We sell our own servo drives online to small machine builders, and they keep asking for the motor in the same order. I need a 60 mm frame AC servo motor with a holding brake for our 200 to 230 V drive: 400 W at 3000 rpm, 1.27 N m rated, 3.82 N m peak, 5000 rpm top speed. It must drop into existing machines: 60 mm square face, 50 h7 pilot 3 mm high, four 5.5 mm holes on a 70 mm circle with the bolts reached from behind. The shaft is 14 h6, 30 mm out from the face, with a 5 mm key and an M4 end thread, and takes 196 N sideways at mid-key or 68 N along it. With its 24 V supply off, the brake must hold full rated torque.

Keep it within 185 mm behind the face, 15 mm above the square for cable exits, and 2.3 kg. It runs all day at rated load in 40 C air, bolted to a 250 x 250 x 6 mm aluminium plate, and gets hosed, so IP65. The drive wants a million counts a turn, absolute within the turn, over 5 V and one RS-485 pair. Use two flying leads with latching plugs at 4.2 mm pitch, six-way for power and nine-way for feedback. Returns are mostly torn leads and forced plugs; people lift motors by the cable. Our repair bench should be able to change the feedback unit without opening the winding.

Plan on 60,000 a year and a factory cost under 75 euros. We have presses, lathes, mills, grinders, winding and assembly. Regular suppliers do castings, forgings, extrusions, mouldings, sintered and sheet parts, rubber, springs, gears, circuit boards, plating and painting.

# The design

## What the ratings ask for

400 W at 314 rad/s is 1.27 N m, so the shaft drives directly, without gears. The 196 N load acts 20 mm in front of the face. With bearing centres 9.5 and 127.3 mm behind the face, the front bearing sees 196 x 147.3 / 117.8 = 245 N and the rear one 49 N.

The order along the shaft is front bearing, winding, brake, rear bearing, encoder. Behind the rear bearing the brake would hang on an overhung shaft and shed lining dust beside the code disc. In front of it, the bearing and the shield part the two.

## Torque from a 54 mm bore

The magnets reach 28 mm across and the stack is 50 mm long. The shear needed at the gap is torque over twice the rotor volume: 1.27 / (2 x 30.8e-6) = 21 kPa rated and 62 kPa at peak. Twenty NdFeB magnets in two rows, staggered by 3 degrees against cogging, supply the field. The gap is 0.4 mm over their glass tape.

I take ten poles and twelve teeth. Four poles would put 2.5 times the flux of each pole through the yoke. The 2.4 mm of steel behind each slot would become 6 mm, and the copper would lose that room. The price of ten poles is 250 Hz in the iron at 3000 rpm.

Cost decides the strip. Electrical steel M400-50A, 0.5 mm thick, makes the stack from 100 sheets. A 0.35 mm grade loses less but takes 143 sheets of dearer steel. Plain DC01 is cheaper, but its iron loss would heat a motor that already runs warm.

## Getting the wire in

A closed stator would have to be wound by a needle. A 2 mm lane for it takes about 1 mm of the 2.7 mm that each coil has at mid-slot. Instead the yoke is hinged: sheared behind each slot up to a 0.55 mm bridge, with one joint open. The bonded stack unrolls, is wound with its teeth side by side, then closes and is laser-welded. That fits 50 turns of 0.55 mm wire on each tooth.

A phase has 1.8 ohm, so copper loss is 3 x 2.6² x 1.8 = 37 W cold. PET film wraps each coil side, and moulded PBT caps cover the tooth ends. An FR4 ring joins the six coil pairs in star, so there are no splices.

At 5000 rpm the back voltage is 1.27 x 524 / (3 x 2.6) = 85 V a phase, or 148 V between lines, which is below the supply.

## A body that lets the bolts through

The housing is extruded 6063-T6, 125.3 mm long. A barrel die-cast from one end with 1.5 degrees of draft would taper by 3.3 mm a side, more than its 3 mm wall. Extrusion also gives the corner channels for nothing. An M5 socket head, 8.5 mm across, has 0.5 mm to the channel's side.

The stator is shrunk in hot. Rim and bore overlap by at least 0.056 mm. At 100 C the aluminium opens by about 54 x 11e-6 x 80 = 0.048 mm, so only about 0.01 mm remains at the worst limits. The rim's tolerance is therefore set high.

Flange and shield are die-cast A380, turned where bearings and spigots sit. At this volume their dies pay, and casting forms pockets and bosses that would otherwise be milled.

## Bearings and shaft

The front 6202 locates the shaft between a shoulder and circlips. The rear 6001 floats against a 60 N wave washer, because a housing 60 C warmer than at assembly outgrows the shaft by 118 x 11e-6 x 60 = 0.08 mm.

With both loads and the washer's push taken together, the front bearing's equivalent load is about 380 N against a rating of 7.8 kN. That is (7800/380)³ = 8,600 million turns, or 29,000 hours at 5000 rpm. Hot grease may fail sooner; its life is still to be worked out. Bending in the 15 mm journal is 196 x 29.5 / 331 = 17 MPa, easy for C45, which is ground on its seats. The 14.3 mm circlip groove sees 16 MPa, about 80 with a notch factor of 5, against some 250 for C45 in rotating bending.

## A brake that fails shut

Six springs of 24.6 N press an armature on a phenolic disc that slides on a splined hub. Two faces at 18.7 mm mean radius and a friction of 0.4 give 2 x 0.4 x 147 x 0.0187 = 2.2 N m. If friction falls to 0.24, 1.3 N m remains.

The coil draws 24²/89 = 6.5 W. I estimate that it pulls 283 N hot and at low voltage across the 0.12 mm gap, and only just frees the brake at twice that gap. Spacers ground in steps of 0.02 mm set the gap, so the other parts need no tighter tolerance. The body is pressed from powder and sintered with its coil groove; the armature and fixed plate are stamped and ground.

## A million counts

A code disc straight on the motor shaft saves two bearings. But 0.01 mm of radial play at the sensor's 9.8 mm radius is 0.001 rad, or 170 counts. So the encoder has its own bonded pair of 6800 bearings, and a flat spring tether that yields to misalignment but not to rotation. A 256-line glass disc is read optically, with each line split into 4096 steps.

## Leads that get pulled

Each lead passes a rubber grommet, then a nylon collar that bites the jacket and bears on an inner wall of its cover. A pull therefore ends in the cover and not in the cores. Inside, the phases end in a latching plug, and the earth in a screwed lug. The brake's two cores are soldered to a pin header potted beside its coil. I reckon that coil at 120 C, where a small plug rated for 85 C would run too hot. The header is rated for 125 C, and lead-free solder melts at 217 C. The price is two solder joints whenever the bench changes a power lead.

The outer power plug is keyed by cut corners, and the nine-way plug by a rib 3 mm wide and 0.8 mm high on one side of its nose. Without the rib that nose is square, and could be pushed in four ways round.

The cable cover comes in two sections over one moulded seal. Covers, clamp and rear cap are glass-filled PBT. O-rings seal the two spigots with 0.25 mm of squeeze on a 1.5 mm cord, a gasket seals the cap, and a two-lip seal runs on the shaft.

## Building it and mending it

The wound stator goes into the hot housing. Rotor, brake, rear bearing and shield are built up on the shaft, and the housing is lowered over them on guides. The flange with its bearing is pressed on next, by the inner ring, so no force crosses the balls. Encoder, leads and covers follow.

For repair, four screws free the cap, and looped cores let it come back far enough to reach the board's plug. One central screw and two foot screws then release the encoder. The winding stays shut; the new encoder must be given its commutation angle.

## Check against the brief

- **Rated torque and heat:** to be tested. The winding should give about 1.3 N m at 2.6 A and reach about 115 C. The internal phase plug would then run at about its 105 C rating, which is the first thing to measure. The brake's pin header has only 5 C between its 125 C rating and the 120 C reckoned for the coil, so it is to be measured too. Each needs a higher-rated part unless measurement shows room.
- **Peak torque:** to be tested. The estimate is 3.84 N m at 7.8 A against 3.82, which is no real margin. The stator's hot grip in the housing, with 0.01 mm left at the worst limits, needs the same test. A shortfall calls for a longer stack, a slip for a larger rim.
- **5000 rpm:** to be tested. Back voltage and bearing fatigue allow it; grease life, balance and the hold of the magnets at that speed are still to be proved.
- **Mounting face, pilot and shaft end:** met as drawn: 60 mm square, pilot 50 h7 x 3, four 5.5 mm holes on 70 mm, shaft 14 h6 and 30 mm out with 5 mm key and M4, with bolt access from behind. A 15 mm shoulder stands 1 mm in front of the pilot; whether existing hubs clear it is to be asked.
- **Shaft loads:** met for strength. An inward 68 N beats the 60 N washer, so the shaft can move back by the bore circlip's 0.1 mm of play; the washer must push harder than 68 N to stop that.
- **Brake:** 2.2 N m by calculation, 1.3 N m with poor friction, against 1.27; to be tested. With springs a tenth weak too, 1.2 N m is left, so the lining must keep a friction of 0.26. With the brake shut I expect about 1.2 degrees of lash, the cost of a sliding disc.
- **Length:** met, 166.8 mm of 185. **Height over the square:** met, 13 mm of 15. **Mass:** met, 2.0 kg of 2.3.
- **Feedback:** to be tested with the board's electronics. Disc and sensor should give 256 x 4096 = 1,048,576 counts, absolute, over 5 V and one RS-485 pair.
- **IP65 and lifting by a lead:** to be tested.
- **Plugs:** met for ways, latches and 4.2 mm pitch. Both plugs have a shape that enters one way only. For the nine-way plug the drive's side needs the matching half, with a groove for the rib; the buyer has yet to be asked. Forcing is still to be tested on both plugs.
- **Encoder change:** met, as the shield stays on.
- **Cost:** not costed; the sum against 75 euros is due before release. The 0.5 mm strip, extruded housing, castings, mouldings and standard bearings serve it.

design.py (build123d, millimetres) builds the pieces and their assembly, and ends with product, the parts list, where each made piece names the folder of its shop programs. Its other words: bodies: what moves as one, the first standing still; joins: how the copies of a body hold; joints: a tree, each at 0 in the pose drawn; flexible: thin and springy; stops: copies that meet at the end of a range; springs: their two ends; cables: drawn only; order: each copy with the way it comes from, and how far; show: about six seconds of the product at work; stands: false if it is held, hung or bolted down; mounted: what a wall, door or bench holds; in_place: wound, tied or threaded where it sits; carries: the load of its use; yearly: how many are made in a year; spec: the ratings, loads, sizes and flows of such a product; drives: what moves each axis; tools: tool points with their payload; tolerances: datums, sizes and fits that matter, by piece. Part 1 of 3:

FILE: design.py
"""AC servo motor: 60 mm flange, 400 W at 3000 rpm, with holding brake and optical encoder."""

from math import atan2, cos, pi, radians, sin, sqrt, tan

from build123d import *


# Names that end in _X are places along the shaft, from the mounting face to the rear.
# Pieces on the axis are drawn along their own z; their y is the top of the motor.
AXIS_Z = 51
LENGTH = 166.8

# Section of housing and cap: four flats, with a channel in each corner for the mounting bolts
FRAME = 60
SHELF = 40
DIAGONAL = 59.6
EDGE_R = 2
CHANNEL_R = 1
PORT = (17, 26.3)
M3_CLEAR, M25_CLEAR = 3.4, 2.9
LEAD_IN, EDGE_BREAK = 0.5, 0.3

# Flange: the usual face of a 60 mm servo, pilot 50 h7, four holes on PCD 70
FLANGE_T = 7.5
FLANGE_R = 4.5
PILOT_D, PILOT_H = 50, 3
BOLT_CIRCLE, BOLT_HOLE = 70, 5.5
NOTCH_W, NOTCH_DEPTH = 7.5, 4
CAST_DRAFT, CORE_DRAFT, CAST_R, ROOT_R = 1.5, 4, 1, 0.8
RECESS_DS, RECESS_X, RECESS_RIBS, RECESS_RIB_W = (30, 45), 0.5, 6, 2.5
SEAL_D, SEAL_W, SEAL_X = 25, 5, -PILOT_H
LIP_D, RELIEF_D, RELIEF_W = 23, 30, 1
FRONT_BEARING, FRONT_BEARING_X = (15, 35, 11), 4  # 6202
BORE_CLIP_D, BORE_CLIP_T, CLIP_PLAY = 37, 1.5, 0.1  # DIN 472 35
FRONT_BOSS_D, FRONT_BOSS_X = 42, 18.2
SPIGOT_D, SPIGOT_BORE, SPIGOT_H = 53.97, 48, 5.5
O_RING, O_GROOVE_W, O_GROOVE_AT = (51.5, 1.5), 2, 1.5

# Housing
HOUSING_X = 132.8
HOUSING_L = HOUSING_X - FLANGE_T
RAW_BORE, SEAT_BORE, REAR_SEAT_L = 53, 54, 6.5
PORT_THREAD, PORT_DRILL = 9, 12
PHASE_WINDOW_X, PHASE_WINDOW, WINDOW_R = 86.7, (7, 11.2), 1.6
BRAKE_HOLE_D = 8.5
EARTH_X, LUG_T = 106, 0.8
LOCK_WASHER = (6, 3.2, 0.8)  # DIN 6798 A 3.2, as tightened and without its teeth
LUG_BARREL = (3.5, 6, 2.6)  # from, to, diameter

# Stator: 12 teeth on a hinged yoke, a coil on each
TEETH, STATOR_TURN = 12, 15
SHEET, SHEETS, STACK_X = 0.5, 100, 26
STACK_L = SHEET * SHEETS
STATOR_D, STATOR_BORE = 54.09, 29.2  # shrunk into the housing at 180 C
STATOR_LIMITS, SEAT_FIT = (-0.015, 0.065), "H6"  # a new die cuts the drawn size, and wears toward the upper limit
TOOTH_W, SHOE_AT, YOKE_AT, SLOT_MOUTH, SLOT_R = 4.4, 15.5, 23.8, 2.2, 0.3
HINGE_AT, HINGE_RELIEF, WELD_GROOVE = 26.25, (1.5, 0.5), 1.2
SHEAR_W = 0.02  # the sheared faces of the yoke touch, and are only drawn apart
PEG_AT, PEG_HOLE, PEG_D, PEG_L, PEG_PAD = 25.3, 1.5, 1.4, 2, 1.8
HALF_SLOT = tan(pi / TEETH)
LINER_T, LINER_PLAY, LINER_PROUD, LINER_LAP = 0.19, 0.02, 1.8, 2.5
END_CAP_T, CHEEK_H, CHEEK_T, CHEEK_GAP = 2.2, 6, 0.9, 0.3
COIL_R, WIRE_D = 0.5, 0.55  # 0.62 at most over its enamel
TAIL_AT, TAIL_PROUD, TAIL_HOLE = (21.5, 2.6), 0.8, 0.8
RING_D, RING_BORE, BOARD_T = 51, 30, 1.6
RING_X = STACK_X + STACK_L + CHEEK_H
RING_TOP_X = RING_X + BOARD_T
# Molex Micro-Fit 3.0, three ways in a row: header 43650-0300 and receptacle 43645-0300
HEADER, HEADER_AT, HEADER_PITCH, HEADER_PINS_AT, HEADER_PEG_AT = (12.6, 9.9, 4.4), 15.6, 3, 16.6, 20.92
HEADER_PIN, HEADER_PIN_HOLE, HEADER_PEG_HOLE, HEADER_CATCH = 0.64, 1.02, 3, (1.4, 1.7, 0.7)
PHASE_PLUG, PHASE_NOSE, PHASE_LATCH_T = (9.85, 14, 4), (8.6, 7, 2.6), 0.7

# Rotor: 10 poles, two staggered rows of crowned magnets
POLES, STAGGER = 10, 3
CORE_D, CORE_BORE = 22.6, 17
RIB_W, RIB_H = 0.8, 0.6
TAB_W, TAB_AT = 2.96, 7.75
MAGNET_T, MAGNET_EDGE, MAGNET_ARC, MAGNET_L = 2.7, 1.1, 31.4, 24.9
WRAP_T = 0.2
BALANCE_D, BALANCE_T = 27, 2
BALANCE_HOLE, BALANCE_CIRCLE = 1.7, 22

# Shaft: end 14 h6 to DIN 748, as couplings and gearboxes for this frame take it, with a DIN 6885 keyway and an M4 thread
SHAFT_D, SHAFT_OUT = 14, 30
SHOULDER_X = -PILOT_H - 1  # a pulley stops here, clear of the pilot
KEY_W, KEY_L, KEY_FLOOR, KEY_TURN = 5, 20, 11, 60
KEYWAY_FIT, BOND_PLAY = 0.02, 0.02  # keyways P9; play of a glued seat
END_THREAD = (4, 15, 20)  # size, thread, drilled depth
JOURNAL_FIT = 0.01  # k5
SHAFT_CLIP_D, SHAFT_CLIP_T = 14.3, 1  # DIN 471 15
COLLAR_D, CORE_SEAT_X = 19.5, 79
TAB_SLOT_W, TAB_SLOT_AT = 3, 7.6
RUN_D = 16.8
HUB_KEY_W, HUB_KEY_L, HUB_KEY_FLOOR, HUB_KEY_TOP = 3, 6, 5.7, 8.9  # DIN 6885 3 x 3 x 6
STUB_D, STUB_XS, STUB_THREAD = 6.98, (135, 148), (3, 8, 11.5)

# Brake: spring applied, freed by 24 V
BRAKE_D, BRAKE_BORE, BRAKE_L, BRAKE_BACK_X = 52, 15.8, 22.5, 121.3
BRAKE_X = BRAKE_BACK_X - BRAKE_L
BRAKE_PILOT_D, BRAKE_PILOT_BORE, BRAKE_PILOT_H = 27.96, 22, 1.2
COIL_GROOVE_DS, COIL_GROOVE_DEPTH, HEADER_SLOT_W = (28, 40), 18.5, 4.7
BRAKE_CIRCLE, BRAKE_SCREW_TURN, BRAKE_THREAD = 44.6, 30, 9
SPRINGS, SPRING_CIRCLE, POCKET_D, POCKET_DEPTH = 6, 46, 3.7, 16
SPRING_D, SPRING_WIRE, SPRING_COILS, SPRING_FREE = 3.4, 0.6, 20, 24.3  # 3 N/mm, 24.6 N each as fitted
BOBBIN_L, BOBBIN_T, BOBBIN_PLAY, COIL_INSET = 18.2, 0.9, 0.1, 0.2
AIR_GAP, ARMATURE_T, DISC_T, PLATE_T = 0.12, 3, 3, 2
ARMATURE_X = BRAKE_X - AIR_GAP - ARMATURE_T
DISC_X = ARMATURE_X - DISC_T
PLATE_X = DISC_X - PLATE_T
SPACER_D, SPACER_BORE, SPACER_PLAY = 4.2, 2.7, 0.15
DISC_D, LINING_BORE, DISC_RELIEF, DISC_BOSS, DISC_MOUTH, PLATE_BORE = 39.8, 35, 0.4, (29.5, 3), (26, 1.2), 31
SPLINES, SPLINE_DS, SPLINE_W, SPLINE_R, SPLINE_PLAY = 8, (22, 25), 4, 0.4, 0.08
HUB_X, HUB_L, HUB_BORE, HUB_KEY_PLAY, HUB_LEAD, HUB_LAND = 87.6, 7.5, 15, 0.1, 0.8, 0.2
# Pin header, two ways: the cores of the power lead are soldered to it, as a small plug would run too hot here
BRAKE_HEADER, BRAKE_HEADER_AT, BRAKE_PITCH, BRAKE_PIN_L = (5.08, 2.5, 2.54), 20.1, 2.54, 3
BRAKE_HOLE_X = BRAKE_X + COIL_GROOVE_DEPTH - BRAKE_HEADER[0] / 2

# Rear shield: its rim lies under the skirt of the cap
RIM_T, RIM_INSET, RIM_PLAY, NOTCH_BASE = 2.5, 1.2, 0.2, 2.3
LAND_R, EAR, EAR_R = 0.8, 3.3, 0.5
REAR_BEARING, REAR_BEARING_X = (12, 28, 8), 123.3  # 6001
WAVE_GAP, WAVE_DS, WAVE_T, WAVE_PRESS = 1.2, (21.5, 27.6), 0.3, 0.1
REAR_BOSS_D, SHIELD_BORE, PAD_D, FOOT_BOSS = 35, 19, 6.5, (5.3, 3)

# Encoder
TETHER_T, TETHER_BORE, TETHER_WAIST, TETHER_CORNER, TETHER_R = 0.3, 13, 7.5, 16, 0.5
LINK_W, LUG_LINK_END, FOOT_LINK_END, LUG_PAD, FOOT_PAD, FOOT_AT = 1, 12, 9, 5.2, 5.8, 21.7
TETHER_X = HOUSING_X + RIM_T + FOOT_BOSS[1]
ENCODER_X = TETHER_X + TETHER_T
BASE_D, BASE_WALL, BASE_H, BASE_PAD_H, BASE_FLOOR = 38, 2, 17.8, 0.6, 2.2
BASE_TUBE_D, BASE_TUBE_H, BASE_LIP_D = 22.6, 13, 15
COLUMN_D, COLUMN_AT, M2_THREAD, M2_DRILL, M2_CLEAR = 5, 16.4, 5.5, 7.5, 2.2
DOWEL, DOWEL_TURNS, DOWEL_DEPTH, DOWEL_HOLE = (2, 6), (135, 270), 4, 2.05  # ISO 2338 m6
ENCODER_BEARING, ENCODER_SPACER = (10, 19, 5), (18.9, 15.6, 0.5)  # 6800, a pair back to back
SLEEVE_X, SLEEVE_BORE, SLEEVE_COLLAR, SLEEVE_FLANGE = 139.8, 7, (12.6, 0.5), (16, 1)
SLEEVE_NOSE, SLEEVE_COUNTERBORE = (9.95, 1.5), 6
CODE_DISC, SENSOR_AT = (26, 10, 1), 9.8
SLEEVE_COLLAR_X = ENCODER_X + BASE_FLOOR + 2 * ENCODER_BEARING[2] + ENCODER_SPACER[2]
CODE_DISC_X = SLEEVE_COLLAR_X + SLEEVE_COLLAR[1] + SLEEVE_FLANGE[1]
ENCODER_BOARD_X, BOARD_BORE = ENCODER_X + BASE_H, 7
SOCKET, SOCKET_AT, PLUG_GRIP = (7, 5.35, 3.2), 15.35, 1.5  # Molex Pico-Clasp, five ways

# Rear cap
CAP_L = LENGTH - HOUSING_X
CAP_WALL, CAP_END_T, CAP_EDGE_R, MOULD_DRAFT = 2.6, 2, 0.8, 0.5
CAP_NOTCH, CAP_NOTCH_DEPTH, NOTCH_R = 3.6, 6.5, 3.3
HEAD_NOTCH, HEAD_NOTCH_DEPTH = 3.6, 5.6
CAP_HOLE = 3.8
GASKET_T, GASKET_SQUEEZED, GASKET_AF = 1.2, 0.9, (51, 49.2)
CLAMP_RIB_W, CLAMP_RIB_AT, PILOT_HOLE = 5, 20.5, 2.1
CORE_HOLE_D = 8  # passes the board's plug

# Cable covers and encoder clamp
COVER_XS = (66, 91.5, 122.5)
COVER_W, COVER_H, COVER_DRAFT, SEAM_DRAFT, COVER_EDGE_R = 24.2, 13, 5, 1.5, 0.5
COVER_SCREW_XS, COVER_SCREW_Y = (79.5, 105), 8
COVER_SLOPE_L, COVER_END_H = 8, 6.5
COVER_FLOOR, CLAMP_FLOOR, SCREW_POCKET_R, POCKET_DRAFT = 9.5, 8, 3.1, 2
COVER_WALL, COVER_COLUMN_R, COVER_HOLE, STOP_D, SEAL_INSET = 1.8, 4, 2.9, 4.8, 0.3
CLAMP_X, CLAMP_L, CLAMP_W, CLAMP_H, CLAMP_DRAFT, CLAMP_CHAMFER = 156, 20.4, 23, 11.5, 2, (4, 2.5)
CLAMP_SCREW = (6, 7.8)
CLAMP_LEAD_AT, CORE_HOLE_AT = -4, 3.2
POWER_D, SIGNAL_D, LEAD_Z = 7.5, 5.5, 5
POWER_GROMMET, SIGNAL_GROMMET, BRIDGE = (10, 5.5), (7.8, 4.8), (8.2, 4.4, 5.8, 5.4)
GROMMET_PROUD, GROMMET_SQUEEZE = 1, 0.2
SADDLE_T, SADDLE_PLAY = 1.8, 0.2
POWER_COLLAR, SIGNAL_COLLAR, COLLAR_L, COLLAR_BITE = 9, 7, 3, 0.4
LUG_WINDOW, LUG_WINDOW_X = (12, 6.6), 103.2

# Plugs on the flying leads; each lies along its own x, from where the lead enters
PLUG_PITCH, CONTACT_D, CONTACT_DEPTH = 4.2, 1.8, 6  # contact bores
# Shell, step and nose: length, width across the flats, chamfer of the long edges, chamfer of the front end
SIGNAL_STEPS = [(27.5, 15, 2, 0.5), (2.5, 14, 1.7, 0.6), (7, 12, 1.5, 0.4)]
SIGNAL_BACK_CHAMFER = 1
SIGNAL_KEY = (3, 0.8)  # width and height of the rib on the nose
SIGNAL_LATCH_XS, SIGNAL_LATCH_H, SIGNAL_LATCH_W = (4, 10.5, 16), 3.4, 6
POWER_BOOT, POWER_BODY = (4.5, 8.5), (10.5, 13, 8.8)  # length and diameter; length, width and height
POWER_EARS, POWER_EAR_L = (16.4, 6), 2.5
SILO_W, SILO_L, SILO_WEB, SILO_KEY = 3.6, 8, 1.5, 0.7
KEYED_SILOS = [(-PLUG_PITCH, PLUG_PITCH / 2), (0, -PLUG_PITCH / 2), (PLUG_PITCH, PLUG_PITCH / 2)]
POWER_LATCH, POWER_LATCH_W = [(6, 0), (9, 0), (9, 1.4), (15, 1.4), (15, 0.4), (17, 1.6), (17, 2.6), (1, 3.4), (1, 2.2), (6, 1.6)], 3.4
# Where each plug lies, and its heading, climb and roll
SIGNAL_PLUG_AT, SIGNAL_PLUG_TURNS = (76, 28, 11.7), (-11, -2, -25)
POWER_PLUG_AT, POWER_PLUG_TURNS = (50, 36.5, 30), (86, 45, -95)


def polar(r, angle):
    return r * cos(radians(angle)), r * sin(radians(angle))


def turned(corner, angle):
    """The corner (x, y, ...) turned about the origin."""
    (x, y, *rest), (c, s) = corner, polar(1, angle)
    return x * c - y * s, x * s + y * c, *rest


def around(corners, count):
    """The corners repeated evenly about the origin."""
    return [turned(corner, 360 * k / count) for k in range(count) for corner in corners]


BODY_PORTS = around([PORT], 4)
CAP_PORTS = around([(-PORT[0], PORT[1])], 4)
BOLT_HOLES = around([polar(BOLT_CIRCLE / 2, 45)], 4)
BRAKE_SCREWS = around([polar(BRAKE_CIRCLE / 2, BRAKE_SCREW_TURN)], 3)
SPRING_POCKETS = around([(SPRING_CIRCLE / 2, 0)], SPRINGS)
FEET = around([(FOOT_AT, 0)], 2)
TETHER_SCREWS = around([(0, COLUMN_AT)], 2)
BOARD_SCREWS = around([(COLUMN_AT, 0)], 2)
DOWELS = [polar(COLUMN_AT, turn) for turn in DOWEL_TURNS]
COLUMNS = [*BOARD_SCREWS, *TETHER_SCREWS, DOWELS[0]]
PAIRS = TEETH // 2
PAIR_TAILS = [(TAIL_AT[0], -TAIL_AT[1]), around([TAIL_AT], TEETH)[1]]
TAILS = [turned(tail, STATOR_TURN) for tail in around(PAIR_TAILS, PAIRS)]
HEADER_PINS = [(k * HEADER_PITCH, HEADER_PINS_AT) for k in (1, 0, -1)]
CLAMP_SCREWS = around([(-CLAMP_SCREW[0], CLAMP_SCREW[1])], 2)
COVER_SCREWS = [(x, side * COVER_SCREW_Y) for x in COVER_SCREW_XS for side in (-1, 1)]


def outline(corners, plane=Plane.XY):
    """A sketch through corners (x, y) or (x, y, radius)."""
    with BuildSketch(plane) as sketch:
        with BuildLine():
            FilletPolyline([c[:2] for c in corners], radius=[c[2] if len(c) > 2 else 0 for c in corners], close=True)
        make_face()
    return sketch.sketch


def half_section(corners):
    """A sketch through corners (r, z), to be revolved about z."""
    return outline(corners, Plane.XZ)


def drafted(sketch, way, angle):
    """A prism from the sketch along the vector way, which narrows by the draft angle as it goes."""
    prisms, along = [], Vector(way).normalized()
    for face in sketch.faces():
        prism = Solid.extrude(face, way)
        walls = [f for f in prism.faces() if abs(f.normal_at().dot(along)) < 0.5]
        prisms.append(prism.draft(walls, Plane(face.center(), z_dir=along), angle))
    return prisms


def frame_corners():
    """Section of the housing."""
    flat, shelf = FRAME / 2, SHELF / 2
    root = DIAGONAL / sqrt(2) - shelf
    return around([(flat, shelf, EDGE_R), (root, shelf, CHANNEL_R), (shelf, root, CHANNEL_R), (shelf, flat, EDGE_R)], 4)


def land_corners(inset):
    """The line that runs inside the wall of the cap and round its eight screw ports."""
    flat, notch = FRAME / 2 - inset, NOTCH_BASE + inset
    near, far = PORT[0] - notch, PORT[1] - notch
    root = (DIAGONAL / 2 - inset) * sqrt(2) - far
    half = [(flat, near, LAND_R), (far, near, min(notch - EDGE_BREAK, CAP_NOTCH)), (far, root, LAND_R)]
    return around(half + [(y, x, r) for x, y, r in reversed(half)], 4)


def port_notches(ports, half, radius, z):
    """A notch round each port, open to the flat and to the channel."""
    with BuildSketch(Plane.XY.offset(z)) as sketch:
        with Locations([(x + (5 - half) * x / abs(x), y + (5 - half) * y / abs(y)) for x, y in ports]):
            RectangleRounded(10, 10, radius)
    return sketch.sketch


def spigot_corners(z, way):
    """Outside of a spigot with its O-ring groove, from its root at z to its tip."""
    r, groove = SPIGOT_D / 2, O_RING[0] / 2
    steps = [(r, 0), (r, O_GROOVE_AT), (groove, O_GROOVE_AT), (groove, O_GROOVE_AT + O_GROOVE_W), (r, O_GROOVE_AT + O_GROOVE_W), (r, SPIGOT_H - LEAD_IN), (r - LEAD_IN, SPIGOT_H)]
    return [(radius, z + way * along) for radius, along in steps]


# ---- Flange, housing and shield

BORE_CLIP_X = FRONT_BEARING_X + FRONT_BEARING[2]
SEAL_SEAT = [(SEAL_D / 2 + LEAD_IN, -PILOT_H), (SEAL_D / 2, LEAD_IN - PILOT_H), (SEAL_D / 2, SEAL_X + SEAL_W), (LIP_D / 2, SEAL_X + SEAL_W)]
BEARING_SEAT = [(FRONT_BEARING[1] / 2 + LEAD_IN, FRONT_BOSS_X), (FRONT_BEARING[1] / 2, FRONT_BOSS_X - LEAD_IN), (FRONT_BEARING[1] / 2, FRONT_BEARING_X),
                (RELIEF_D / 2, FRONT_BEARING_X), (RELIEF_D / 2, FRONT_BEARING_X - RELIEF_W), (LIP_D / 2, FRONT_BEARING_X - RELIEF_W)]


def flange_pockets():
    """What the die cores out of the flange: a ribbed recess in the pilot, a moat round the bearing, four screw notches."""
    with BuildSketch(Plane.XY.offset(-PILOT_H - 1)) as recess:
        Circle(RECESS_DS[1] / 2)
        Circle(RECESS_DS[0] / 2, mode=Mode.SUBTRACT)
        with PolarLocations(sum(RECESS_DS) / 4, RECESS_RIBS):
            Rectangle(RECESS_DS[1] / 4, RECESS_RIB_W, mode=Mode.SUBTRACT)
        fillet(recess.vertices(), 1.5 * CAST_R)
    with BuildSketch(Plane.XY.offset(-1)) as notches:
        for k in range(4):
            with Locations(Rot(Z=90 * k) * Pos(*PORT)):
                SlotCenterPoint((0, NOTCH_W / 2), (0, 0), NOTCH_W)
    with BuildPart() as pockets:
        add(drafted(recess.sketch, (0, 0, RECESS_X + PILOT_H + 1), CORE_DRAFT))
        fillet(pockets.edges().group_by(Axis.Z)[-1], ROOT_R)
        add(drafted(notches.sketch, (0, 0, NOTCH_DEPTH + 1), CORE_DRAFT))
        lean = tan(radians(CAST_DRAFT))
        top, floor = FRONT_BOSS_X + 1, FRONT_BEARING_X
        revolve(half_section([(FRONT_BOSS_D / 2 - lean, top), (FRONT_BOSS_D / 2 + lean * (FRONT_BOSS_X - floor), floor, CAST_R),
                              (SPIGOT_BORE / 2, floor, CAST_R), (SPIGOT_BORE / 2 + 2 * lean * (top - floor), top)]), Axis.Z)
    return pockets.part


def make_flange():
    with BuildPart() as flange:
        with BuildSketch(Plane.XY.offset(FLANGE_T), mode=Mode.PRIVATE) as plate:
            RectangleRounded(FRAME, FRAME, FLANGE_R)
        add(drafted(plate.sketch, (0, 0, -FLANGE_T), CAST_DRAFT))
        shoulder = (SPIGOT_BORE + FRONT_BOSS_D) / 4
        revolve(half_section([(0, -PILOT_H), (PILOT_D / 2 - LEAD_IN, -PILOT_H), (PILOT_D / 2, LEAD_IN - PILOT_H), (PILOT_D / 2, FLANGE_T), *spigot_corners(FLANGE_T, 1),
                              (shoulder, FLANGE_T + SPIGOT_H), (shoulder, FRONT_BOSS_X), (0, FRONT_BOSS_X)]), Axis.Z)
        add(flange_pockets(), mode=Mode.SUBTRACT)
        revolve(half_section([(0, -PILOT_H), *SEAL_SEAT, *reversed(BEARING_SEAT), (0, FRONT_BOSS_X)]), Axis.Z, mode=Mode.SUBTRACT)
        with BuildSketch(Plane.XY.offset(BORE_CLIP_X)):
            Circle(BORE_CLIP_D / 2)
        extrude(amount=BORE_CLIP_T + CLIP_PLAY, mode=Mode.SUBTRACT)
        with Locations(BOLT_HOLES):
            Hole(BOLT_HOLE / 2)
        with Locations(BODY_PORTS):
            Hole(M3_CLEAR / 2)
    return flange.part


def tapped(d, thread, drilled, core):
    """A blind tapped hole that runs down z from the origin, with its drill point."""
    point = core / 2 / tan(radians(70))
    with BuildPart() as hole:
        revolve(half_section([(0, 0), (d / 2, 0), (d / 2, -thread), (core / 2, -thread), (core / 2, -drilled), (0, -drilled - point)]), Axis.Z)
    return hole.part


STATOR_SEAT_L = STACK_X + STACK_L - FLANGE_T


def make_housing():
    with BuildPart() as housing:
        extrude(outline(frame_corners()), amount=HOUSING_L)
        seat, raw, rear = SEAT_BORE / 2, RAW_BORE / 2, HOUSING_L - REAR_SEAT_L
        revolve(half_section([(0, 0), (seat + LEAD_IN, 0), (seat, 2 * LEAD_IN), (seat, STATOR_SEAT_L), (raw, STATOR_SEAT_L), (raw, rear), (seat, rear),
                              (seat, HOUSING_L - 2 * LEAD_IN), (seat + LEAD_IN, HOUSING_L), (0, HOUSING_L)]), Axis.Z, mode=Mode.SUBTRACT)
        port = tapped(3, PORT_THREAD, PORT_DRILL, 2.5)
        with Locations([Pos(x, y, 0) * Rot(X=180) for x, y in BODY_PORTS], [Pos(x, y, HOUSING_L) for x, y in BODY_PORTS + CAP_PORTS]):
            add(port, mode=Mode.SUBTRACT)
        top_holes = [(BRAKE_HOLE_X, 0, BRAKE_HOLE_D), (EARTH_X, 0, 3), *[(x, y, 2.5) for x, y in COVER_SCREWS]]
        with BuildSketch(Plane.XZ.offset(-FRAME / 2)):
            for x, y, d in top_holes:
                with Locations((y, x - FLANGE_T)):
                    Circle(d / 2)
            with Locations((0, PHASE_WINDOW_X - FLANGE_T)):
                RectangleRounded(*PHASE_WINDOW, WINDOW_R, rotation=90)
        extrude(amount=FRAME / 4, mode=Mode.SUBTRACT)
    return housing.part


SHIELD_FRONT = BRAKE_BACK_X - HOUSING_X
SEAT_FLOOR = REAR_BEARING_X + REAR_BEARING[2] + WAVE_GAP - HOUSING_X
REAR_SEAT = [(REAR_BEARING[1] / 2 + LEAD_IN / 2, SHIELD_FRONT), (REAR_BEARING[1] / 2, SHIELD_FRONT + LEAD_IN / 2),
             (REAR_BEARING[1] / 2, SEAT_FLOOR), (SHIELD_BORE / 2, SEAT_FLOOR), (SHIELD_BORE / 2, RIM_T)]


def rim_corners():
    """The rim of the shield: it passes inside the cap's screws, and reaches out with an ear to each of its own."""
    flat, shelf = FRAME / 2, SHELF / 2
    near, far = PORT[0] - EAR, PORT[1] - EAR
    root = (DIAGONAL / 2 - RIM_INSET) * sqrt(2) - far
    return around([*land_corners(RIM_INSET)[:3], (root, far, EDGE_BREAK), (shelf, far, EAR_R), (shelf, flat, EDGE_R), (near, flat, EAR_R), (near, flat - RIM_INSET, EAR_R)], 4)


def shield_bosses(stock=0):
    """In front the bearing boss with three pads for the brake, behind two bosses for the encoder tether."""
    with BuildSketch() as tall:
        Circle(REAR_BOSS_D / 2)
        with PolarLocations(BRAKE_CIRCLE / 2, 3, BRAKE_SCREW_TURN):
            SlotCenterPoint((-PAD_D / 2, 0), (0, 0), PAD_D)
        fillet([v for v in tall.vertices() if abs(Vector(v).length - REAR_BOSS_D / 2) < 0.01 and abs(v.Y) > 0.1], CAST_R)
    with BuildSketch(Plane.XY.offset(RIM_T)) as low:
        with Locations(FEET):
            Circle(FOOT_BOSS[0] / 2)
    return drafted(tall.sketch, (0, 0, SHIELD_FRONT - stock), CAST_DRAFT) + drafted(low.sketch, (0, 0, FOOT_BOSS[1] + stock), CAST_DRAFT)


def shield_roots(shield):
    """The edges where the bosses and the spigot stand on the floor of the shield."""
    floor = shield.edges().filter_by(Plane.XY).filter_by_position(Axis.Z, -0.01, 0.01)
    return [edge for edge in floor if (edge @ 0.5).length < SPIGOT_BORE / 2 + 0.1]


def make_shield():
    with BuildPart() as shield:
        add(drafted(outline(rim_corners()), (0, 0, RIM_T), CAST_DRAFT))
        revolve(half_section([*spigot_corners(0, -1), (SPIGOT_BORE / 2 + SPIGOT_H * tan(radians(CORE_DRAFT)), -SPIGOT_H), (SPIGOT_BORE / 2, 0)]), Axis.Z)
        add(shield_bosses())
        fillet(shield_roots(shield.part), ROOT_R)
        revolve(half_section([(0, SHIELD_FRONT), *REAR_SEAT, (0, RIM_T)]), Axis.Z, mode=Mode.SUBTRACT)
        with Locations(BODY_PORTS):
            Hole(M3_CLEAR / 2)
        with Locations(BRAKE_SCREWS):
            Hole(M25_CLEAR / 2)
        with Locations(FEET):
            Hole(2.5 / 2)
    return shield.part


# ---- Stator

def slot_corners():
    """One slot of the stator, between the tooth on x and the next; its mouth runs out into the bore."""
    side = SLOT_MOUTH / 2 / cos(pi / TEETH)
    inside = STATOR_BORE / 2 - 1.5
    half = [(inside, inside * HALF_SLOT - side, 0), (SHOE_AT, SHOE_AT * HALF_SLOT - side, SLOT_R), (SHOE_AT, TOOTH_W / 2, SLOT_R), (YOKE_AT, TOOTH_W / 2, SLOT_R)]
    other = around([(x, -y, r) for x, y, r in reversed(half)], TEETH)[len(half):2 * len(half)]
    return [*half, (YOKE_AT, YOKE_AT * HALF_SLOT, SLOT_R), *other]


def make_stator_lamination():
    """Behind each slot the yoke is sheared as far as a relief, which leaves a thin bridge at the rim; one relief is open, as a groove.
    The bonded stack unrolls on these eleven hinges and is wound with its teeth side by side; then it is shut, and laser-welded along its groove."""
    with BuildPart() as lamination:
        with BuildSketch():
            Circle(STATOR_D / 2)
            Circle(STATOR_BORE / 2, mode=Mode.SUBTRACT)
            with PolarLocations(0, TEETH):
                add(outline(slot_corners()), mode=Mode.SUBTRACT)
            with PolarLocations(PEG_AT, TEETH):
                Circle(PEG_HOLE / 2, mode=Mode.SUBTRACT)
            with PolarLocations(HINGE_AT, TEETH, 180 / TEETH):
                SlotOverall(*HINGE_RELIEF, rotation=90, mode=Mode.SUBTRACT)
                Rectangle(HINGE_AT - YOKE_AT, SHEAR_W, align=(Align.MAX, Align.CENTER), mode=Mode.SUBTRACT)
            with Locations(Rot(Z=-180 / TEETH) * Pos(HINGE_AT, 0)):
                Rectangle(WELD_GROOVE, HINGE_RELIEF[0], align=(Align.MIN, Align.CENTER), mode=Mode.SUBTRACT)
        extrude(amount=SHEET)
    return lamination.part


COIL_FROM, COIL_TO, COIL_INSIDE = SHOE_AT + LINER_T, YOKE_AT - LINER_T, TOOTH_W / 2 + LINER_T
LINER_L, COIL_L = STACK_L + 2 * LINER_PROUD, STACK_L + 2 * END_CAP_T
LAP_END, SHORT_FLAP = COIL_FROM + LINER_LAP, LINER_T + 2 * LINER_PLAY


def flap(x, inset):
    """The point at x that lies so far short of the middle of the slot."""
    return x, x * HALF_SLOT - inset / cos(pi / TEETH)


def liner_corners(depth):
    """The line of the film, at a depth under its outside: from its short flap round shoe, tooth and yoke to its long flap."""
    shoe, yoke, flank, r = SHOE_AT + depth, YOKE_AT - depth, TOOTH_W / 2 + depth, 2 * LINER_T - depth
    short, long = SHORT_FLAP + depth, LINER_PLAY + depth
    short_end, long_end = (turned((x / cos(pi / TEETH), -inset), 180 / TEETH) for x, inset in ((LAP_END, short), (COIL_FROM, long)))
    return [short_end, (*flap(shoe, short), r), (shoe, flank, r), (yoke, flank, r), (*flap(yoke, long), r), long_end]


def make_slot_liner():
    """A closed wrap round one side of a coil. The film lines shoe, tooth and yoke; after winding its two flaps are folded over the coil, the long one over the short one.
    So no iron is bare, the mouth of the slot is shut, and two films lie between neighbouring coils."""
    with BuildPart() as liner:
        extrude(outline(liner_corners(0) + liner_corners(LINER_T)[::-1]), amount=LINER_L / 2, both=True)
    return liner.part


def make_insulator():
    """The end cap of a tooth: a bridge for the wire between two cheeks. Its peg stands in the stack, its bridge between two liners."""
    with BuildPart() as insulator:
        with BuildSketch(mode=Mode.PRIVATE) as cheeks:
            for near in (SHOE_AT - CHEEK_T, YOKE_AT):
                add(outline([(u, side * (u * HALF_SLOT - CHEEK_GAP)) for u, side in ((near, -1), (near + CHEEK_T, -1), (near + CHEEK_T, 1), (near, 1))]))
            with Locations((PEG_AT, 0)):
                Circle(PEG_PAD / 2)
        add(drafted(cheeks.sketch, (0, 0, CHEEK_H), MOULD_DRAFT))
        flank = TOOTH_W / 2
        bridge = outline([(-flank, 0), (flank, 0), (flank, END_CAP_T, COIL_R), (-flank, END_CAP_T, COIL_R)], Plane.YZ.offset(SHOE_AT - CHEEK_T / 2))
        extrude(bridge, amount=YOKE_AT - SHOE_AT + CHEEK_T)
        with Locations((PEG_AT, 0)):
            Cylinder(PEG_D / 2, PEG_L, align=(Align.CENTER, Align.CENTER, Align.MAX))
        chamfer(insulator.edges().group_by(Axis.Z)[0], EDGE_BREAK)
    return insulator.part


def make_coil():
    """Two neighbouring teeth, wound in one run and in opposite senses; the wire crosses over at the front, and its ends go up to the connection ring.
    Each tooth has 50 turns, in layers of 12, 12, 11, 8, 5 and 2. Copper fills 58% of the room; a phase of two pairs has 1.8 ohm."""
    under_one, under_two, r = LINER_PLAY + LINER_T, SHORT_FLAP + LINER_T, WIRE_D / 2
    side = [(COIL_FROM, COIL_INSIDE, r), (COIL_TO, COIL_INSIDE, r), (*flap(COIL_TO, under_one), r),
            flap(LAP_END + WIRE_D, under_one), flap(LAP_END + r, under_two), (*flap(COIL_FROM, under_two), r)]
    with BuildPart() as winding:
        extrude(outline(side), amount=COIL_L / 2 - COIL_R, both=True)
        for way in (-1, 1):
            bend = Axis((0, COIL_INSIDE - COIL_R, way * (COIL_L / 2 - COIL_R)), (way, 0, 0))
            revolve(outline(side, Plane.XY.offset(bend.position.Z)), bend, 90)
            extrude(winding.faces().filter_by(Plane.XZ).group_by(Axis.Y)[0].sort_by(Axis.Z)[-1 if way > 0 else 0], amount=COIL_INSIDE - COIL_R, dir=(0, -1, 0))
        mirror(about=Plane.XZ)
    with BuildPart() as coil:
        with PolarLocations(0, 2, angular_range=720 / TEETH):
            add(winding.part)
        with BuildSketch(Plane.XY.offset(COIL_L / 2 + 1)):
            with Locations(PAIR_TAILS):
                Circle(r)
        extrude(amount=CHEEK_H - END_CAP_T - 1 + BOARD_T + TAIL_PROUD)
        with Locations(Pos(*polar(TAIL_AT[0], 180 / TEETH), -COIL_L / 2 - 1) * Rot(Z=180 / TEETH) * Rot(X=90)):
            Cylinder(r, COIL_INSIDE)
    return coil.part


def make_connection_ring():
    with BuildPart() as ring:
        with BuildSketch():
            Circle(RING_D / 2)
            Circle(RING_BORE / 2, mode=Mode.SUBTRACT)
        extrude(amount=BOARD_T)
        with Locations(TAILS):
            Hole(TAIL_HOLE / 2)
        with Locations(HEADER_PINS):
            Hole(HEADER_PIN_HOLE / 2)
        with Locations((0, HEADER_PEG_AT)):
            Hole(HEADER_PEG_HOLE / 2)
    return ring.part


# ---- Rotor

FRONT_JOURNAL_D, REAR_JOURNAL_D = FRONT_BEARING[0] + JOURNAL_FIT, REAR_BEARING[0] + JOURNAL_FIT
CORE_SEAT_D, HUB_SEAT_D = CORE_BORE - BOND_PLAY, HUB_BORE - BOND_PLAY
SHAFT_CLIP_X, COLLAR_END_X, HUB_KEY_X = FRONT_BEARING_X - SHAFT_CLIP_T - CLIP_PLAY, STACK_X - BALANCE_T, HUB_X + HUB_L / 2
# Each step of the shaft: diameter, from, to, and whether it is a ground seat
SHAFT_STEPS = [(SHAFT_D, -SHAFT_OUT, SHOULDER_X, True), (FRONT_JOURNAL_D, SHOULDER_X, BORE_CLIP_X, True), (COLLAR_D, BORE_CLIP_X, COLLAR_END_X, False),
               (CORE_SEAT_D, COLLAR_END_X, CORE_SEAT_X, True), (RUN_D, CORE_SEAT_X, HUB_X, False), (HUB_SEAT_D, HUB_X, REAR_BEARING_X, True),
               (REAR_JOURNAL_D, REAR_BEARING_X, STUB_XS[0], True), (STUB_D, *STUB_XS, True)]


def shaft_corners(stock=0):
    """The outline (r, z) of the shaft from tip to stub, with a lead-in on the end of each seat that parts are pushed over.
    It leaves three quarters of the step flat: the shoulder of the rear bearing is 14.2 across."""
    radii, corners = [0, *(d / 2 + stock * seat for d, _, _, seat in SHAFT_STEPS), 0], []
    for before, r, after, (_, start, end, seat) in zip(radii, radii[1:], radii[2:], SHAFT_STEPS):
        low = min(before, after)
        edge = low if r - low < EDGE_BREAK else r - min(LEAD_IN, (r - low) / 4)
        corners += [(edge, start), (r, start + LEAD_IN)] if seat and before < after else [(r, start)]
        corners += [(r, end - LEAD_IN), (edge, end)] if seat and after < before else [(r, end)]
    return list(dict.fromkeys(corners))


def centre_depth(thread):
    """Depth of the point of the 60 degree centre at the mouth of a thread."""
    return (thread / 2 + LEAD_IN) / tan(radians(30))


def make_shaft():
    with BuildPart() as shaft:
        revolve(half_section([(0, -SHAFT_OUT), *shaft_corners(), (0, STUB_XS[1])]), Axis.Z)
        with BuildSketch(Plane.XY.offset(SHAFT_CLIP_X)):
            Circle(COLLAR_D / 2)
            Circle(SHAFT_CLIP_D / 2, mode=Mode.SUBTRACT)
        extrude(amount=SHAFT_CLIP_T + CLIP_PLAY, mode=Mode.SUBTRACT)
        with BuildSketch(Plane.XZ.offset(SHAFT_D / 2 - KEY_FLOOR)):
            with Locations((0, -SHAFT_OUT)):
                SlotCenterToCenter(2 * KEY_L - KEY_W, KEY_W - KEYWAY_FIT, rotation=90)
        extrude(amount=-KEY_W, mode=Mode.SUBTRACT)
        with BuildSketch(Plane.XZ.offset(-HUB_KEY_FLOOR)):
            with Locations((0, HUB_KEY_X)):
                SlotCenterToCenter(HUB_KEY_L - HUB_KEY_W, HUB_KEY_W - KEYWAY_FIT, rotation=90)
        extrude(amount=-HUB_KEY_W, mode=Mode.SUBTRACT)
        with BuildSketch(Plane.XZ.offset(-TAB_SLOT_AT)):
            with Locations((0, (STACK_X + HUB_X + TAB_SLOT_W / 2) / 2)):
                SlotCenterToCenter(HUB_X + TAB_SLOT_W / 2 - STACK_X, TAB_SLOT_W, rotation=90)
        extrude(amount=-TAB_SLOT_W, mode=Mode.SUBTRACT)
        for end, thread, core in ((Pos(0, 0, -SHAFT_OUT) * Rot(X=180), END_THREAD, 3.3), (Pos(0, 0, STUB_XS[1]), STUB_THREAD, 2.5)):
            with Locations(end):
                add(tapped(*thread, core), mode=Mode.SUBTRACT)
                Cone(0, thread[0] / 2 + LEAD_IN, centre_depth(thread[0]), align=(Align.CENTER, Align.CENTER, Align.MAX), mode=Mode.SUBTRACT)
    return shaft.part


def make_key():
    with BuildPart() as key:
        with BuildSketch(Plane.XZ):
            SlotOverall(2 * KEY_L, KEY_W, rotation=90)
            split(bisect_by=Plane.XZ, keep=Keep.BOTTOM)
        extrude(amount=-KEY_W)
        chamfer(key.edges().group_by(Axis.Y)[-1], 0.25)
    return key.part


def make_hub_key():
    with BuildPart() as key:
        with BuildSketch(Plane.XZ):
            SlotOverall(HUB_KEY_L, HUB_KEY_W, rotation=90)
        extrude(amount=-HUB_KEY_W)
        chamfer(key.edges().group_by(Axis.Y)[-1], 0.2)
    return key.part


FIRST_POLE = 90 + STAGGER / 2


def make_rotor_lamination():
    """The tab is half the stagger off a pole, so the second half of the stack is simply turned over."""
    with BuildPart() as lamination:
        with BuildSketch():
            Circle(CORE_D / 2)
            with PolarLocations(CORE_D / 2, POLES, FIRST_POLE + 180 / POLES):
                RectangleRounded(2 * RIB_H, RIB_W, SHEET / 2)
            Circle(CORE_BORE / 2, mode=Mode.SUBTRACT)
            with Locations((0, TAB_AT + 1)):
                RectangleRounded(TAB_W, 2, SHEET / 2)
        extrude(amount=SHEET)
    return lamination.part


def make_magnet():
    with BuildPart() as magnet:
        r, half = CORE_D / 2, MAGNET_ARC / 2
        with BuildSketch():
            with BuildLine():
                foot = ThreePointArc(polar(r, -half), (r, 0), polar(r, half))
                crown = ThreePointArc(polar(r + MAGNET_EDGE, -half), (r + MAGNET_T, 0), polar(r + MAGNET_EDGE, half))
                Line(foot @ 0, crown @ 0)
                Line(foot @ 1, crown @ 1)
            make_face()
        extrude(amount=MAGNET_L)
    return magnet.part


def make_tube(outside, bore, length):
    with BuildPart() as tube:
        with BuildSketch():
            Circle(outside / 2)
            Circle(bore / 2, mode=Mode.SUBTRACT)
        extrude(amount=length)
    return tube.part


MAGNET_ROWS = [((STACK_L / 2 - MAGNET_L) / 2 + row * STACK_L / 2, FIRST_POLE - row * STAGGER) for row in (0, 1)]


def make_magnet_wrap():
    """The resin of the tape fills the valleys between the crowns of the magnets."""
    with BuildPart() as wrap:
        add(make_tube(CORE_D + 2 * (MAGNET_T + WRAP_T), CORE_D + 2 * MAGNET_EDGE + 0.2, STACK_L))
        for z, turn in MAGNET_ROWS:
            with Locations((0, 0, z)), PolarLocations(0, POLES, turn):
                add(make_magnet(), mode=Mode.SUBTRACT)
    return wrap.part


def make_balance_ring():
    """Balancing putty goes into the holes."""
    with BuildPart() as ring:
        with BuildSketch():
            Circle(BALANCE_D / 2)
            Circle(CORE_BORE / 2, mode=Mode.SUBTRACT)
            with PolarLocations(BALANCE_CIRCLE / 2, POLES):
                Circle(BALANCE_HOLE / 2, mode=Mode.SUBTRACT)
        extrude(amount=BALANCE_T)
    return ring.part


# ---- Brake

def coil_groove():
    """The groove for the coil, with the slot for its pin header."""
    with BuildSketch() as groove:
        Circle(COIL_GROOVE_DS[1] / 2)
        Rectangle(HEADER_SLOT_W, BRAKE_D, align=(Align.CENTER, Align.MIN))
        Circle(COIL_GROOVE_DS[0] / 2, mode=Mode.SUBTRACT)
    return groove.sketch


def make_brake_body():
    with BuildPart() as body:
        pilot, top, lead = BRAKE_PILOT_D / 2, BRAKE_L + BRAKE_PILOT_H, LEAD_IN / 2
        revolve(half_section([(BRAKE_BORE / 2, 0), (BRAKE_D / 2, 0), (BRAKE_D / 2, BRAKE_L), (pilot, BRAKE_L), (pilot, top - lead), (pilot - lead, top),
                              (BRAKE_PILOT_BORE / 2, top), (BRAKE_PILOT_BORE / 2, BRAKE_L), (BRAKE_BORE / 2, BRAKE_L)]), Axis.Z)
        extrude(coil_groove(), amount=COIL_GROOVE_DEPTH, mode=Mode.SUBTRACT)
        with BuildSketch():
            with Locations(SPRING_POCKETS):
                Circle(POCKET_D / 2)
        extrude(amount=POCKET_DEPTH, mode=Mode.SUBTRACT)
        with Locations(BRAKE_SCREWS):
            Hole(2.05 / 2)
        with Locations([(x, y, z) for x, y in BRAKE_SCREWS for z in (BRAKE_THREAD / 2, BRAKE_L - BRAKE_THREAD / 2)]):
            Cylinder(2.5 / 2, BRAKE_THREAD, mode=Mode.SUBTRACT)
    return body.part


BOBBIN_BORE, BOBBIN_D = COIL_GROOVE_DS[0] + 2 * BOBBIN_PLAY, COIL_GROOVE_DS[1] - 2 * BOBBIN_PLAY
BOBBIN_LEAN = BOBBIN_L * tan(radians(MOULD_DRAFT))
BOBBIN_CORE_D = BOBBIN_BORE + 2 * (BOBBIN_T + BOBBIN_LEAN)


def make_bobbin():
    with BuildPart() as bobbin:
        bore, core, rim = BOBBIN_BORE / 2, BOBBIN_CORE_D / 2, BOBBIN_D / 2
        revolve(half_section([(bore, 0), (rim, 0), (rim, BOBBIN_T), (core, BOBBIN_T + BOBBIN_LEAN), (core, BOBBIN_L - BOBBIN_T - BOBBIN_LEAN), (rim, BOBBIN_L - BOBBIN_T),
                              (rim, BOBBIN_L), (bore + BOBBIN_LEAN, BOBBIN_L)]), Axis.Z)
    return bobbin.part


def make_brake_coil():
    """1485 turns of 0.2 mm wire: 89 ohm, 6.5 W at 24 V. At 120 C and 21.6 V it pulls 283 N across the new gap of 0.12, 190 N across 0.2
    and 150 N across 0.24, against 147 N of springs. So the brake still lets go at twice its new gap, and at 0.22 with springs that are a tenth too strong."""
    return make_tube(BOBBIN_D - 2 * COIL_INSET, BOBBIN_CORE_D, BOBBIN_L - 2 * (BOBBIN_T + BOBBIN_LEAN))


def make_brake_spring():
    return make_tube(SPRING_D, SPRING_D - 2 * SPRING_WIRE, POCKET_DEPTH + AIR_GAP)


def make_armature():
    with BuildPart() as armature:
        with BuildSketch():
            Circle(BRAKE_D / 2)
            Circle(BRAKE_BORE / 2, mode=Mode.SUBTRACT)
            with PolarLocations(BRAKE_CIRCLE / 2, 3, BRAKE_SCREW_TURN):
                SlotCenterPoint((SPACER_D, 0), (0, 0), SPACER_D + SPACER_PLAY, mode=Mode.SUBTRACT)
        extrude(amount=ARMATURE_T)
    return armature.part


def make_brake_plate():
    with BuildPart() as plate:
        with BuildSketch():
            Circle(BRAKE_D / 2)
            Circle(PLATE_BORE / 2, mode=Mode.SUBTRACT)
        extrude(amount=PLATE_T)
        with Locations(BRAKE_SCREWS):
            Hole(M25_CLEAR / 2)
    return plate.part


def make_spacer():
    """Its length sets the air gap. Spacers are ground in grades 0.02 apart, and picked to suit the measured armature and disc."""
    return make_tube(SPACER_D, SPACER_BORE, BRAKE_X - DISC_X)


def spline(play):
    with BuildSketch() as teeth:
        Circle(SPLINE_DS[1] / 2 + play)
        with PolarLocations((SPLINE_W / 2 + play) / sin(pi / SPLINES), SPLINES, 180 / SPLINES):
            Polygon((0, 0), polar(SPLINE_DS[1], -180 / SPLINES), polar(SPLINE_DS[1], 180 / SPLINES), mode=Mode.SUBTRACT)
        Circle(SPLINE_DS[0] / 2 + play)
        fillet([v for v in teeth.vertices() if abs(v.Y) > 0.1], SPLINE_R)
    return teeth.sketch

def disc_corners(stock=0):
    """Half section of the friction disc: a raised lining on each face, and a boss with a funnel that finds the hub."""
    rim, lining, boss, front, back = DISC_D / 2, LINING_BORE / 2, DISC_BOSS[0] / 2, DISC_RELIEF, DISC_T - DISC_RELIEF
    mouth, depth, root = DISC_MOUTH[0] / 2, DISC_MOUTH[1], SPLINE_DS[0] / 2 - LEAD_IN
    return [(root, depth - DISC_BOSS[1]), (mouth, -DISC_BOSS[1]), (boss - DISC_BOSS[1] * tan(radians(CAST_DRAFT)), -DISC_BOSS[1]), (boss, front, DISC_RELIEF), (lining - DISC_RELIEF, front),
            (lining + stock, -stock), (rim, -stock), (rim, DISC_T + stock), (lining + stock, DISC_T + stock), (lining - DISC_RELIEF, back), (root, back)]


def make_friction_disc():
    """Two faces, mean radius 18.7 mm, friction 0.4, 147 N: 2.2 N m, and still 1.3 N m if the friction falls to 0.24. Spline and spacers leave 1.2 degrees of lash."""
    with BuildPart() as disc:
        revolve(half_section(disc_corners()), Axis.Z)
        extrude(spline(SPLINE_PLAY), amount=2 * DISC_T, both=True, mode=Mode.SUBTRACT)
    return disc.part


def hub_bore(d):
    with BuildSketch() as bore:
        Circle(d / 2)
        RectangleRounded(HUB_KEY_W + HUB_KEY_PLAY, HUB_KEY_TOP, EDGE_BREAK, align=(Align.CENTER, Align.MIN))
    return bore.sketch


def hub_lead():
    """What is taken off the rear ends of the teeth, to lead them into the disc; the land spares the punch a feather edge."""
    tip, foot = SPLINE_DS[1] / 2, HUB_L - HUB_LEAD
    with BuildPart() as lead:
        revolve(half_section([(tip - HUB_LAND - HUB_LEAD, HUB_L), (tip - HUB_LAND, foot), (tip + 1, foot), (tip + 1, HUB_L)]), Axis.Z)
    return lead.part


def make_brake_hub():
    with BuildPart() as hub:
        extrude(spline(0), amount=HUB_L)
        extrude(hub_bore(HUB_BORE), amount=HUB_L, mode=Mode.SUBTRACT)
        add(hub_lead(), mode=Mode.SUBTRACT)
    return hub.part


# ---- Encoder

def base_casting(stock=0):
    """A cup with a tube for the bearings, and five columns for screws and dowels."""
    with BuildPart() as cup:
        top = Plane.XY.offset(BASE_H + stock)
        with BuildSketch(top, mode=Mode.PRIVATE) as rim:
            Circle(BASE_D / 2)
        add(drafted(rim.sketch, (0, 0, BASE_PAD_H - BASE_H - stock), CAST_DRAFT))
        with BuildSketch(top, mode=Mode.PRIVATE) as room:
            Circle(BASE_D / 2 - BASE_WALL)
            with Locations(COLUMNS):
                Circle(COLUMN_D / 2, mode=Mode.SUBTRACT)
            fillet([v for v in room.vertices() if abs(Vector(v.X, v.Y).length - BASE_D / 2 + BASE_WALL) < 0.01], 1.5 * CAST_R)
        hollow = drafted(room.sketch, (0, 0, BASE_FLOOR - BASE_H - stock), CAST_DRAFT)[0]
        add(hollow.fillet(CAST_R / 2, hollow.edges().group_by(Axis.Z)[0]), mode=Mode.SUBTRACT)
        root = BASE_TUBE_D / 2 + (BASE_TUBE_H - BASE_FLOOR) * tan(radians(2 * CAST_DRAFT))
        revolve(half_section([(0, BASE_TUBE_H), (BASE_TUBE_D / 2, BASE_TUBE_H), (root, BASE_FLOOR, CAST_R / 2),
                              (root + CAST_R, BASE_FLOOR), (root + CAST_R, BASE_PAD_H), (0, BASE_PAD_H)]), Axis.Z)
        with Locations([(*p, 0) for p in TETHER_SCREWS]):
            Cone(COLUMN_D / 2 - BASE_PAD_H, COLUMN_D / 2 - BASE_PAD_H / 2, BASE_PAD_H, align=(Align.CENTER, Align.CENTER, Align.MIN))
    return cup.part


BASE_SEAT_R, SLEEVE_R = (ENCODER_BEARING[1] + BOND_PLAY) / 2, (ENCODER_BEARING[0] - BOND_PLAY) / 2
BASE_SEAT = [(BASE_SEAT_R + LEAD_IN, BASE_TUBE_H), (BASE_SEAT_R, BASE_TUBE_H - LEAD_IN), (BASE_SEAT_R, BASE_FLOOR), (BASE_LIP_D / 2, BASE_FLOOR), (BASE_LIP_D / 2, 0)]


def make_encoder_base():
    with BuildPart() as base:
        add(base_casting())
        revolve(half_section([(0, BASE_TUBE_H), *BASE_SEAT, (0, 0)]), Axis.Z, mode=Mode.SUBTRACT)
        with Locations([Pos(x, y, 0) * Rot(X=180) for x, y in TETHER_SCREWS], [Pos(x, y, BASE_H) for x, y in BOARD_SCREWS]):
            add(tapped(2, M2_THREAD, M2_DRILL, 1.6), mode=Mode.SUBTRACT)
        with Locations([(x, y, BASE_H) for x, y in DOWELS]):
            add(tapped(DOWEL[0], DOWEL_DEPTH + 1, DOWEL_DEPTH + 2, DOWEL[0] - 0.1), mode=Mode.SUBTRACT)
    return base.part


COLLAR_AT, CODE_DISC_AT, STUB_END_AT = SLEEVE_COLLAR_X - SLEEVE_X, CODE_DISC_X - SLEEVE_X, STUB_XS[1] - SLEEVE_X
SLEEVE_L = CODE_DISC_AT + SLEEVE_NOSE[1]
SLEEVE_OUTSIDE = [(SLEEVE_R - EDGE_BREAK, 0), (SLEEVE_R, EDGE_BREAK), (SLEEVE_R, COLLAR_AT), (SLEEVE_COLLAR[0] / 2, COLLAR_AT),
                  (SLEEVE_COLLAR[0] / 2, COLLAR_AT + SLEEVE_COLLAR[1]), (SLEEVE_FLANGE[0] / 2, COLLAR_AT + SLEEVE_COLLAR[1]), (SLEEVE_FLANGE[0] / 2, CODE_DISC_AT),
                  (SLEEVE_NOSE[0] / 2, CODE_DISC_AT), (SLEEVE_NOSE[0] / 2, SLEEVE_L - EDGE_BREAK), (SLEEVE_NOSE[0] / 2 - EDGE_BREAK, SLEEVE_L)]


def make_encoder_hub():
    with BuildPart() as hub:
        revolve(half_section([(0, 0), *SLEEVE_OUTSIDE, (0, SLEEVE_L)]), Axis.Z)
        with Locations((0, 0, SLEEVE_L)):
            CounterBoreHole(M3_CLEAR / 2, SLEEVE_COUNTERBORE / 2, SLEEVE_L - COLLAR_AT)
        with BuildSketch():
            Circle(SLEEVE_BORE / 2)
        extrude(amount=STUB_END_AT, mode=Mode.SUBTRACT)
        chamfer(hub.edges().group_by(Axis.Z)[0].sort_by(SortBy.RADIUS)[0], EDGE_BREAK)
    return hub.part


def make_encoder_spacer():
    """It parts the outer rings. A dead weight presses the inner rings together, against the collar of the hub, while their glue sets."""
    return make_tube(*ENCODER_SPACER)


def make_code_disc():
    """The sensor looks at it from 1.7 mm, with light of its own."""
    return make_tube(*CODE_DISC)


def make_encoder_board():
    with BuildPart() as board:
        with BuildSketch():
            Circle(BASE_D / 2)
            Circle(BOARD_BORE / 2, mode=Mode.SUBTRACT)
        extrude(amount=BOARD_T)
        with Locations(BOARD_SCREWS):
            Hole(M2_CLEAR / 2)
        with Locations(DOWELS):
            Hole(DOWEL_HOLE / 2)
    return board.part


def tether_corners():
    """A slanting bar with two links at each end: one runs to a lug under the encoder, the other to a foot on the shield."""
    r, lug, foot = TETHER_R, LUG_PAD / 2, FOOT_PAD / 2
    lug_in, lug_out, foot_in, foot_out = (at + side * LINK_W / 2 for at in (COLUMN_AT, FOOT_AT) for side in (-1, 1))
    to_lug = [(-LUG_LINK_END, COLUMN_AT - lug, r), (-LUG_LINK_END, lug_in, r), (-lug, lug_in, r), (-lug, COLUMN_AT - lug, r), (lug, COLUMN_AT - lug, 2 * r),
              (lug, COLUMN_AT + lug, 2 * r), (-lug, COLUMN_AT + lug, r), (-lug, lug_out, r)]
    to_foot = [(-foot_out, foot, r), (-FOOT_AT - foot, foot, r), (-FOOT_AT - foot, -foot, 2 * r), (foot - FOOT_AT, -foot, 2 * r), (foot - FOOT_AT, foot, r),
               (-foot_in, foot, r), (-foot_in, FOOT_LINK_END, r), (foot - FOOT_AT, FOOT_LINK_END, r)]
    corner = [(-TETHER_CORNER, lug_out, 2 * r), (-foot_out, lug_out + TETHER_CORNER - foot_out, 2 * r)]
    return around([(TETHER_WAIST, TETHER_WAIST, TETHER_WAIST), *to_lug, *corner, *to_foot], 2)


def make_tether():
    """Flat, so that torque only pulls and pushes its four links: soft along and across the shaft, but 1200 N m/rad about it. The encoder rings at 2.2 kHz."""
    with BuildPart() as tether:
        extrude(outline(tether_corners()), amount=TETHER_T)
        Hole(TETHER_BORE / 2)
        with Locations(TETHER_SCREWS):
            Hole(M2_CLEAR / 2)
        with Locations(FEET):
            Hole(M25_CLEAR / 2)
    return tether.part


# ---- Cap, covers and their seals

CAP_STEP = RIM_T + GASKET_SQUEEZED


def cap_room():
    """All that the core forms inside the cap."""
    with BuildPart() as room:
        add(drafted(outline(land_corners(CAP_WALL)), (0, 0, CAP_L - CAP_END_T), MOULD_DRAFT))
        fillet(room.edges().group_by(Axis.Z)[-1], CAST_R / 2)
        add(drafted(outline(land_corners(RIM_INSET - RIM_PLAY)), (0, 0, CAP_STEP), MOULD_DRAFT))
        for x, y in CLAMP_SCREWS:
            start = CLAMP_X + x - HOUSING_X - CLAMP_RIB_W / 2
            with BuildSketch(Plane.XY.offset(start), mode=Mode.PRIVATE) as rib:
                with Locations((y, CLAMP_RIB_AT)):
                    RectangleRounded(CLAMP_RIB_W, FRAME / 4, 1, align=(Align.CENTER, Align.MIN))
            add(drafted(rib.sketch, (0, 0, CAP_L - start), -MOULD_DRAFT), mode=Mode.SUBTRACT)
        add(drafted(port_notches(BODY_PORTS, HEAD_NOTCH, NOTCH_R, 0), (0, 0, HEAD_NOTCH_DEPTH), 2 * MOULD_DRAFT))
        for ports, depth in ((BODY_PORTS, CAP_L - CAP_END_T), (CAP_PORTS, CAP_L - CAP_NOTCH_DEPTH)):
            with Locations(ports):
                Cone(CAP_HOLE / 2, CAP_HOLE / 2 - depth * tan(radians(MOULD_DRAFT)), depth, align=(Align.CENTER, Align.CENTER, Align.MIN))
    return room.part


def cap_top_holes():
    """Two pilot holes for the clamp's screws and the way for the encoder's cores."""
    with BuildPart() as holes:
        for x, y, d, depth in [(CORE_HOLE_AT, 0, CORE_HOLE_D, 2 * CAP_WALL), *[(x, y, PILOT_HOLE, FRAME / 2 - CLAMP_RIB_AT - 1) for x, y in CLAMP_SCREWS]]:
            with BuildSketch(Plane.XZ.offset(-FRAME / 2), mode=Mode.PRIVATE) as mouth:
                with Locations((y, CLAMP_X + x - HOUSING_X)):
                    Circle(d / 2)
            add(drafted(mouth.sketch, (0, -depth, 0), MOULD_DRAFT))
    return holes.part


def make_cap():
    with BuildPart() as cap:
        add(drafted(outline(frame_corners()), (0, 0, CAP_L), MOULD_DRAFT))
        fillet(cap.edges().group_by(Axis.Z)[-1], CAP_EDGE_R)
        add(drafted(port_notches(CAP_PORTS, CAP_NOTCH, NOTCH_R, CAP_L), (0, 0, -CAP_NOTCH_DEPTH), 2 * MOULD_DRAFT), mode=Mode.SUBTRACT)
        with BuildSketch(Plane.XZ.offset(-FRAME / 2)):
            Rectangle(CLAMP_W, CAP_L - CAP_EDGE_R / 2, align=(Align.CENTER, Align.MIN))
        extrude(amount=CAP_END_T)
        add(cap_room(), mode=Mode.SUBTRACT)
        add(cap_top_holes(), mode=Mode.SUBTRACT)
    return cap.part


def gasket_window():
    """Twelve-sided, to clear the feet of the tether and the heads of the brake's screws."""
    flat, slant = GASKET_AF[0] / 2, GASKET_AF[1] / 2
    side, corner = (slant - flat * cos(pi / 6)) / sin(pi / 6), polar(slant / cos(pi / 12), 45)
    return around([(flat, side, EDGE_R), (*corner, EDGE_R), (side, flat, EDGE_R)], 4)


def make_cap_gasket():
    with BuildPart() as gasket:
        with BuildSketch():
            add(outline(land_corners(RIM_INSET)))
            add(outline(gasket_window()), mode=Mode.SUBTRACT)
        extrude(amount=GASKET_T)
    return gasket.part
